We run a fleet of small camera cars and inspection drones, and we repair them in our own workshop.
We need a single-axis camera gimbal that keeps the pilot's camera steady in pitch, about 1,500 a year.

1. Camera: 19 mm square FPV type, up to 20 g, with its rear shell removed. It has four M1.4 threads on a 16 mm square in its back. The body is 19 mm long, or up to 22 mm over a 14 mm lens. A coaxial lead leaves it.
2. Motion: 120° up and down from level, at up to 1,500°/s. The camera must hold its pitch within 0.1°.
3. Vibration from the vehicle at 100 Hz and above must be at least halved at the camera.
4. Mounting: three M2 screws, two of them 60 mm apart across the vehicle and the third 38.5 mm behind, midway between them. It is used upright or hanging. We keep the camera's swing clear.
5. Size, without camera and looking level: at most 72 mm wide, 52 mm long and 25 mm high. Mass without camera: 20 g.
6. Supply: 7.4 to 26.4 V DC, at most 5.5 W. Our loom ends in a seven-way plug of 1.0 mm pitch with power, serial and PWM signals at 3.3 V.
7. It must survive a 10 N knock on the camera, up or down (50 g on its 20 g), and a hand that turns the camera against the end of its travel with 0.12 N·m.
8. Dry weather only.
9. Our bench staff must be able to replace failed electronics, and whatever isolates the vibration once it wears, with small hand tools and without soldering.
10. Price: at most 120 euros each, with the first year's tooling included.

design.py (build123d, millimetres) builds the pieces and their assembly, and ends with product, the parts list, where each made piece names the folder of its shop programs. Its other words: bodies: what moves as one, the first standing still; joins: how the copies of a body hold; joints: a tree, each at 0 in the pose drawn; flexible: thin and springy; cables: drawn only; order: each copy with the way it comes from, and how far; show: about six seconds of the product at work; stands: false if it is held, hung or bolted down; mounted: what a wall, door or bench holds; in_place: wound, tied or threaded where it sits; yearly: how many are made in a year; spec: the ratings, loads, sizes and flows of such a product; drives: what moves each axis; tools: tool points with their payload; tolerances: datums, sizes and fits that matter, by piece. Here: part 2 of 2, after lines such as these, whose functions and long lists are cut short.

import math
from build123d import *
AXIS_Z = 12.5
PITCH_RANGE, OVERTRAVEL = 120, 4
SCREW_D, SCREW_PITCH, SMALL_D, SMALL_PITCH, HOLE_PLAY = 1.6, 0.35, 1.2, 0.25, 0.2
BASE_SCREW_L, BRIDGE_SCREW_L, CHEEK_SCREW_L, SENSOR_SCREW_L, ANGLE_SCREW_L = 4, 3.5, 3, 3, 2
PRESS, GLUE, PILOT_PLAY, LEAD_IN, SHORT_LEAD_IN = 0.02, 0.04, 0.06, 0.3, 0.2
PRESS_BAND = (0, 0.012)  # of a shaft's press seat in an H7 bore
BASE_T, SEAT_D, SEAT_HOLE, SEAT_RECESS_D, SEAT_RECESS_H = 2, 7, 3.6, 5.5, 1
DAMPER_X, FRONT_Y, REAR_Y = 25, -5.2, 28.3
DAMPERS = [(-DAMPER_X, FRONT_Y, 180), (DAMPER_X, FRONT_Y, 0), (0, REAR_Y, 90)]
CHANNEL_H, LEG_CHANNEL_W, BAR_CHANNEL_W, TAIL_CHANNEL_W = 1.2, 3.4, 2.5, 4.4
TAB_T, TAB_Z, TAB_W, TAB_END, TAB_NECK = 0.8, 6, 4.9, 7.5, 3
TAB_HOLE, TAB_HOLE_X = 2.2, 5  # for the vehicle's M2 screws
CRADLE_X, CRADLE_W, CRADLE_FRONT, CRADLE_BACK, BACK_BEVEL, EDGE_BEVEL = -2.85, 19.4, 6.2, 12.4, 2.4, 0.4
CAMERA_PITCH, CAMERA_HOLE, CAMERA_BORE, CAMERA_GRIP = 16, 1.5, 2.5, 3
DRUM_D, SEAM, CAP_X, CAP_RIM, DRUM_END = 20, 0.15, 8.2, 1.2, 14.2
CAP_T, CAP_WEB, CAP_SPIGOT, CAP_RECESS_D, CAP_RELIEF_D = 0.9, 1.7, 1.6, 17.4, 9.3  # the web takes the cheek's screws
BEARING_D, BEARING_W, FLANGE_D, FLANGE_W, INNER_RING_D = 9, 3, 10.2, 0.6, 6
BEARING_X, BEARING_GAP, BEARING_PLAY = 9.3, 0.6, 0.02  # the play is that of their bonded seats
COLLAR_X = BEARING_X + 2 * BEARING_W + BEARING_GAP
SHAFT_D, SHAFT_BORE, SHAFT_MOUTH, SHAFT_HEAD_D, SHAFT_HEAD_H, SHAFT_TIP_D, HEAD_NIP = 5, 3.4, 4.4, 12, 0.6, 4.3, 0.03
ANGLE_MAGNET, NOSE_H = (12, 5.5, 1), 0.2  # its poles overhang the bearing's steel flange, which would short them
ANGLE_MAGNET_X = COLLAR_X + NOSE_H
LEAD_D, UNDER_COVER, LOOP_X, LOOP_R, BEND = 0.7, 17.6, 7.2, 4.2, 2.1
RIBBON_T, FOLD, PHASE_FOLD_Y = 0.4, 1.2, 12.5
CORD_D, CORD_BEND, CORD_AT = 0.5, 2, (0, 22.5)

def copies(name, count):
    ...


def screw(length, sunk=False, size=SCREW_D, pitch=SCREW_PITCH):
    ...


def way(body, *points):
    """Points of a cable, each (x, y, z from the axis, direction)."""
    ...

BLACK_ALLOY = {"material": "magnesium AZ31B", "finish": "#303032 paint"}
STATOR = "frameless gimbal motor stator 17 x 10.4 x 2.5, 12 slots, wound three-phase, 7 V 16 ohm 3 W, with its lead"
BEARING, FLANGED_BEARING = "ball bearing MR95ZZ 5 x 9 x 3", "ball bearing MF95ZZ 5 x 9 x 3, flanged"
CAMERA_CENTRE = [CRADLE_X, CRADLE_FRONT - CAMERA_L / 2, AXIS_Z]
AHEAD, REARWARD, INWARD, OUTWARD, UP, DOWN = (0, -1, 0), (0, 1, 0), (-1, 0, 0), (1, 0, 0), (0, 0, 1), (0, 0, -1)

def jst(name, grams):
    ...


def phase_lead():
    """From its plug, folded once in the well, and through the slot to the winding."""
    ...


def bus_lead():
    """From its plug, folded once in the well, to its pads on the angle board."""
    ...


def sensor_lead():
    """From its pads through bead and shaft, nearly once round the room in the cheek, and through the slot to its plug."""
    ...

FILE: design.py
def safety_cord():
    """From its knot under the base's tail, slack and clear of the damper, to the rear mounting screw."""
    (x, y), low, high, screw_y = CORD_AT, BASE_T + 1 - AXIS_Z, TAB_Z + TAB_T + CORD_D - AXIS_Z, REAR_Y + TAB_HOLE_X
    return way("frame", (x, y, CHANNEL_H - AXIS_Z, UP), (x, y, low, UP), (x - CORD_BEND, y, low + CORD_BEND, INWARD),
               (x - 3 * CORD_BEND, y + 2 * CORD_BEND, high, REARWARD), (x - 3 * CORD_BEND, screw_y - 2 * CORD_BEND, high, REARWARD),
               (x - CORD_BEND, screw_y, high, OUTWARD))


product = {
    "name": "Single-axis FPV camera gimbal",
    "yearly": 1500,
    "pieces": {
        "Base": {"folder": "base", **BLACK_ALLOY},
        "Damper": {"folder": "damper", "material": "silicone", "finish": "black rubber"},
        "Mounting tab": {"folder": "mounting_tab", "material": "aluminium 5052-H32", "finish": "aluminium"},
        "Ring arm": {"folder": "ring_arm", **BLACK_ALLOY},
        "Motor arm": {"folder": "motor_arm", **BLACK_ALLOY},
        "Cradle": {"folder": "cradle", **BLACK_ALLOY},
        "Rotor cap": {"folder": "rotor_cap", **BLACK_ALLOY},
        "Arm cover": {"folder": "arm_cover", "material": "PC-ABS", "finish": "#38383a plastic"},
        "Flux ring": {"folder": "flux_ring", "material": "mild steel S235", "finish": "#303032 paint"},
        "Hollow shaft": {"folder": "hollow_shaft", "material": "aluminium 6061-T6", "finish": "aluminium"},
        "Magnet collar": {"folder": "magnet_collar", "material": "aluminium 6061-T6", "finish": "aluminium"},
        "Liner": {"folder": "liner", "material": "rubber EPDM", "finish": "#2c2c2c rubber"},
        "Controller board": {"folder": "controller_board", "material": "FR4", "finish": "#161616 plastic"},
        "Sensor board": {"folder": "sensor_board", "material": "FR4", "finish": "#1f5c38 plastic"},
        "Angle board": {"folder": "angle_board", "material": "FR4", "finish": "#1f5c38 plastic"},
        "Stator core": {"bought": STATOR, "material": "electrical steel", "finish": "steel", "grams": 1.7},
        "Stator winding": {"bought": STATOR, "material": "copper", "finish": "copper", "grams": 0.65},
        "Rotor magnet": {"bought": "frameless gimbal motor rotor magnet ring, sintered N35, 14 poles, 18.8 x 17.4 x 2.5", "material": "neodymium", "finish": "nickel", "grams": 0.72},
        "Angle magnet": {"bought": "ring magnet N45 12 x 5.5 x 1, diametrically magnetised", "material": "neodymium", "finish": "nickel", "grams": 0.67},
        "Bearing outer ring": {"bought": BEARING, "material": "steel", "finish": "steel", "grams": 0.38},
        "Bearing inner ring": {"bought": BEARING, "material": "steel", "finish": "steel", "grams": 0.2},
        "Flanged bearing outer ring": {"bought": FLANGED_BEARING, "material": "steel", "finish": "steel", "grams": 0.46},
        "Flanged bearing inner ring": {"bought": FLANGED_BEARING, "material": "steel", "finish": "steel", "grams": 0.2},
        "Wave washer": {"bought": "wave washer for a 9 mm bearing bore, 7.2 x 8.7 x 0.12, free height 0.85, 5 N at 0.6", "material": "spring steel", "finish": "steel", "grams": 0.02, "flexible": True},
        "Spring pin": {"bought": "slotted spring pin 1 x 3, stainless", "material": "stainless steel", "finish": "stainless steel", "grams": 0.01},
        "Lead anchor": {"bought": "neutral-cure RTV silicone, one bead as strain relief", "material": "silicone", "finish": "black rubber", "grams": 0.005},
        "Main port": {"bought": "JST BM07B-SRSS-TB 7-way socket, 50 V 1 A", "material": "PA6", "finish": "white plastic", "grams": 0.13},
        "Upgrade port": {"bought": "JST BM04B-SRSS-TB 4-way socket, 50 V 1 A", "material": "PA6", "finish": "white plastic", "grams": 0.09},
        "Motor socket": jst("BM03B-SURS-TF 3-way socket, 30 V, 0.5 A a contact", 0.02),
        "Bus socket": jst("BM04B-SURS-TF 4-way socket, 30 V", 0.03),
        "Sensor socket": jst("SM04B-SURS-TF 4-way socket, 30 V", 0.03),
        "Motor plug": jst("03SUR-32S 3-way keyed plug", 0.01),
        "Bus plug": jst("04SUR-32S 4-way keyed plug", 0.02),
        "Sensor plug": jst("04SUR-36L 4-way keyed plug", 0.02),
        "Base screw": screw(BASE_SCREW_L, sunk=True),
        "Cheek screw": screw(CHEEK_SCREW_L, sunk=True),
        "Controller screw": screw(BRIDGE_SCREW_L),
        "Sensor board screw": screw(SENSOR_SCREW_L),
        "Angle board screw": screw(ANGLE_SCREW_L, size=SMALL_D, pitch=SMALL_PITCH),
    },
    "bodies": {
        "frame": ["Base-1", "Motor arm-1", "Ring arm-1"],
        "cradle": ["Cradle-1", "Rotor cap-1", "Flux ring-1", "Rotor magnet-1", "Hollow shaft-1", "Magnet collar-1", "Angle magnet-1", "Bearing inner ring-1", "Flanged bearing inner ring-1",
                   "Sensor board-1", "Sensor socket-1", "Sensor plug-1", "Liner-1", "Spring pin-5", *copies("Cheek screw", 3), *copies("Sensor board screw", 2)],
    },
    "joins": [
        *[[damper, "Base-1", "snap"] for damper in copies("Damper", 3)],
        *[[tab, damper, "snap"] for tab, damper in zip(copies("Mounting tab", 3), copies("Damper", 3))],
        *[[pin, piece, "press"] for pin, piece in zip(copies("Spring pin", 5), ("Ring arm-1", "Motor arm-1", "Ring arm-1", "Motor arm-1", "Rotor cap-1"))],
        # Retaining compound on all four rings: the flanged outer ring sets first, on its floor; the others cure under the wave washer's preload, with the collar on
        *[[outer, "Motor arm-1", "glue"] for outer in ("Bearing outer ring-1", "Flanged bearing outer ring-1")],
        *[[inner, "Hollow shaft-1", "glue"] for inner in ("Bearing inner ring-1", "Flanged bearing inner ring-1")],
        ["Stator core-1", "Motor arm-1", "glue"],
        ["Arm cover-1", "Motor arm-1", "glue"],  # peelable: it is prised off at its relief to reach plugs and angle board
        ["Hollow shaft-1", "Rotor cap-1", "press"],
        ["Flux ring-1", "Rotor cap-1", "glue"],
        ["Rotor magnet-1", "Flux ring-1", "glue"],
        ["Magnet collar-1", "Hollow shaft-1", "press"],
        ["Angle magnet-1", "Magnet collar-1", "glue"],  # at any angle: the controller learns its zero
        ["Lead anchor-1", "Angle board-1", "glue"],
        ["Liner-1", "Sensor board-1", "glue"],
        ["Sensor socket-1", "Sensor board-1", "solder"],
        *[[socket, "Controller board-1", "solder"] for socket in ("Main port-1", "Upgrade port-1", "Motor socket-1", "Bus socket-1")],
        *[[f"{lead} plug-1", f"{lead} socket-1", "press"] for lead in ("Motor", "Bus", "Sensor")],  # plugged, and held by the socket's friction lock
    ],
    # The range is the controller's; the hub's tooth meets the end of the cap's groove 4 degrees beyond each end
    "joints": [{"name": "pitch", "type": "hinge", "on": "frame", "moves": "cradle", "at": [(BEARING_X + COLLAR_X) / 2, 0, AXIS_Z], "axis": [1, 0, 0], "range": [-PITCH_RANGE, PITCH_RANGE]}],
    # Direct drive, 4.2 mN m for the root of a watt in the winding: 0.5 W steady, 2.7 W (0.48 A) at stall
    "drives": [{"joint": "pitch", "by": ["Stator core-1", "Rotor magnet-1"], "rated": 0.0029, "peak": 0.0068, "speed": 1500, "brake": False}],
    "tools": [{"on": "Cradle-1", "at": CAMERA_CENTRE, "payload_kg": 0.02}],
    # Rails: VIN 7.4 to 26.4 V, 0.74 A, from the vehicle's pack on pins 1 and 2 of the main port, through a 1 A fuse and a diode, clamped at 45 V by an SMF28A;
    #   +7V (6.3 at the lowest input), 0.6 A, from the 60 V LV2862, for the bridge; +3V3, 0.15 A, from the AP2204, for processor and sensors.
    # Motor: DRV8847 bridge, 1 A, by the phase lead (3 x AWG 32) and the motor socket.
    # Angle sensor TLV493D, in 15 to 54 mT: the I2C bus of the STM32G431, by the bus lead (4 x AWG 32: SCL, GND, 3V3, SDA) and the bus socket.
    # Inertial sensor BMI160: the same bus, by the sensor lead from the angle board to the sensor socket. It is high-flex wire, 4 x AWG 36 of
    #   19 strands of 0.03 each; 45 mm of it, in shaft and slack loop, share the turn, which strains a strand by 0.07 %.
    # No brake and no stop button: the stop command pulls the bridge's enable low.
    "cables": [
        {"name": "phase lead", "d": RIBBON_T, "finish": "red plastic", "through": phase_lead()},
        {"name": "bus lead", "d": RIBBON_T, "finish": "black plastic", "through": bus_lead()},
        {"name": "sensor lead", "d": LEAD_D, "finish": "black plastic", "through": sensor_lead()},
        # Braided polyethylene line of at least 200 N; gimbal and camera pull 19 N at 50 g
        {"name": "safety cord", "d": CORD_D, "finish": "black plastic", "through": safety_cord()},
    ],
    # Stator and angle board come with their leads and plugs on, so no wire is soldered or terminated on the gimbal
    "order": [
        {"put": ["Motor arm-1"]},
        {"put": ["Spring pin-2"], "from": [0, 0, -1], "travel": 6},
        {"put": ["Spring pin-4"], "from": [0, 1, 0], "travel": 6},
        {"put": ["Stator core-1", "Stator winding-1"], "from": [-1, 0, 0], "travel": 12},  # its plug goes ahead through the slot
        {"put": ["Flanged bearing outer ring-1", "Flanged bearing inner ring-1"], "from": [1, 0, 0], "travel": 10},
        {"put": ["Wave washer-1"], "from": [-1, 0, 0], "travel": 10},  # the bore centres it, clear of the shaft's way
        {"put": ["Bearing outer ring-1", "Bearing inner ring-1"], "from": [-1, 0, 0], "travel": 10},
        {"group": "rotor", "steps": [
            {"put": ["Rotor cap-1"]},
            {"put": ["Hollow shaft-1"], "from": [-1, 0, 0], "travel": 12},
            {"put": ["Spring pin-5"], "from": [-1, 0, 0], "travel": 6},
            {"put": ["Flux ring-1"], "from": [1, 0, 0], "travel": 12},
            {"put": ["Rotor magnet-1"], "from": [1, 0, 0], "travel": 12}]},
        {"put": ["@rotor"], "from": [-1, 0, 0], "travel": 15},
        {"put": ["Magnet collar-1"], "from": [1, 0, 0], "travel": 8},  # the shaft's head lies on the anvil, so the balls take none of the press force
        {"put": ["Angle magnet-1"], "from": [1, 0, 0], "travel": 8},
        {"put": ["Cradle-1"], "from": [-1, 0, 0], "travel": 12},
        {"put": copies("Cheek screw", 3), "from": [-1, 0, 0], "travel": 25},
        {"group": "angle", "steps": [
            {"put": ["Angle board-1"]},
            {"put": ["Lead anchor-1"], "in_place": "poured"}]},
        {"put": ["@angle"], "from": [1, 0, 0], "travel": 8},  # the sensor plug goes ahead, end on, through the shaft
        {"put": copies("Angle board screw", 2), "from": [1, 0, 0], "travel": 8},
        {"group": "sensor", "steps": [
            {"put": ["Sensor board-1"]},
            {"put": ["Sensor socket-1"], "from": [0, -1, 0], "travel": 6},
            {"put": ["Liner-1"], "from": [0, -1, 0], "travel": 6}]},
        {"put": ["@sensor"], "from": [0, -1, 0], "travel": 22},
        {"put": copies("Sensor board screw", 2), "from": [0, -1, 0], "travel": 22},
        {"put": ["Sensor plug-1"], "path": [[2.2, 0, 0], [0, -20, 0]]},
        {"group": "controller", "steps": [
            {"put": ["Controller board-1"]},
            {"put": ["Main port-1", "Upgrade port-1"], "from": [0, 1, 0], "travel": 8},
            {"put": ["Motor socket-1", "Bus socket-1"], "from": [0, -1, 0], "travel": 8},
            {"put": ["Motor plug-1", "Bus plug-1"], "from": [0, -1, 0], "travel": 8}]},  # plugged in the open: the folds give 11 mm of slack
        {"put": ["@controller"], "from": [0, 1, 0], "travel": 10},
        {"put": copies("Controller screw", 4)[2:], "from": [0, 1, 0], "travel": 12},
        {"group": "ring arm", "steps": [
            {"put": ["Ring arm-1"]},
            {"put": ["Spring pin-1"], "from": [0, 0, -1], "travel": 6},
            {"put": ["Spring pin-3"], "from": [0, 1, 0], "travel": 6}]},
        {"put": ["@ring arm"], "path": [[0, -2, 0], [-12, 0, 0]]},
        {"put": copies("Controller screw", 2), "from": [0, 1, 0], "travel": 12},
        {"put": ["Arm cover-1"], "from": [1, 0, 0], "travel": 10},
        {"put": ["Base-1"], "from": [0, 0, -1], "travel": 10},
        {"put": copies("Base screw", 3), "from": [0, 0, -1], "travel": 10},
        {"put": copies("Damper", 3), "from": [0, 0, -1], "travel": 15},
        *[{"put": [tab], "from": [round(math.cos(math.radians(turn))), round(math.sin(math.radians(turn))), 0], "travel": 10} for tab, (_, _, turn) in zip(copies("Mounting tab", 3), DAMPERS)],
    ],
    "show": [
        {"move": {"pitch": PITCH_RANGE}, "seconds": 1.2},
        {"move": {"pitch": -PITCH_RANGE}, "seconds": 1.8},
        {"move": {"pitch": 20}, "seconds": 1.1},
        {"move": {"pitch": -15}, "seconds": 0.6},
        {"move": {"pitch": 8}, "seconds": 0.6},
        {"move": {"pitch": 0}, "seconds": 0.7},
    ],
    "tolerances": {
        "Hollow shaft": {"features": [{"at": [(INNER_RING_D + PRESS) / 2, 0, CAP_T / 2], "size": PRESS_BAND},
                                      {"at": [(SHAFT_TIP_D + PRESS) / 2, 0, ANGLE_MAGNET_X - CAP_X], "size": PRESS_BAND}]},
        "Magnet collar": {"features": [{"at": [SHAFT_TIP_D / 2, 0, NOSE_H], "size": "H7"}]},
    },
    "stands": False,
    "mounted": copies("Mounting tab", 3),
    "spec": {"size": [65, 45.8, 22.5], "grams": 20, "volts": 26.4, "watts": 5.5, "mates": [["Cradle-1", f"holes {CAMERA_PITCH}"]],
             # A knock of 50 g on the camera, and a finger that turns the cradle against its stop
             "loads": [{"on": "Cradle-1", "newtons": 10, "way": [0, 0, -1], "at": [CRADLE_X, CRADLE_FRONT, AXIS_Z]}, {"joint": "pitch", "newton_metres": 0.12}]},
}
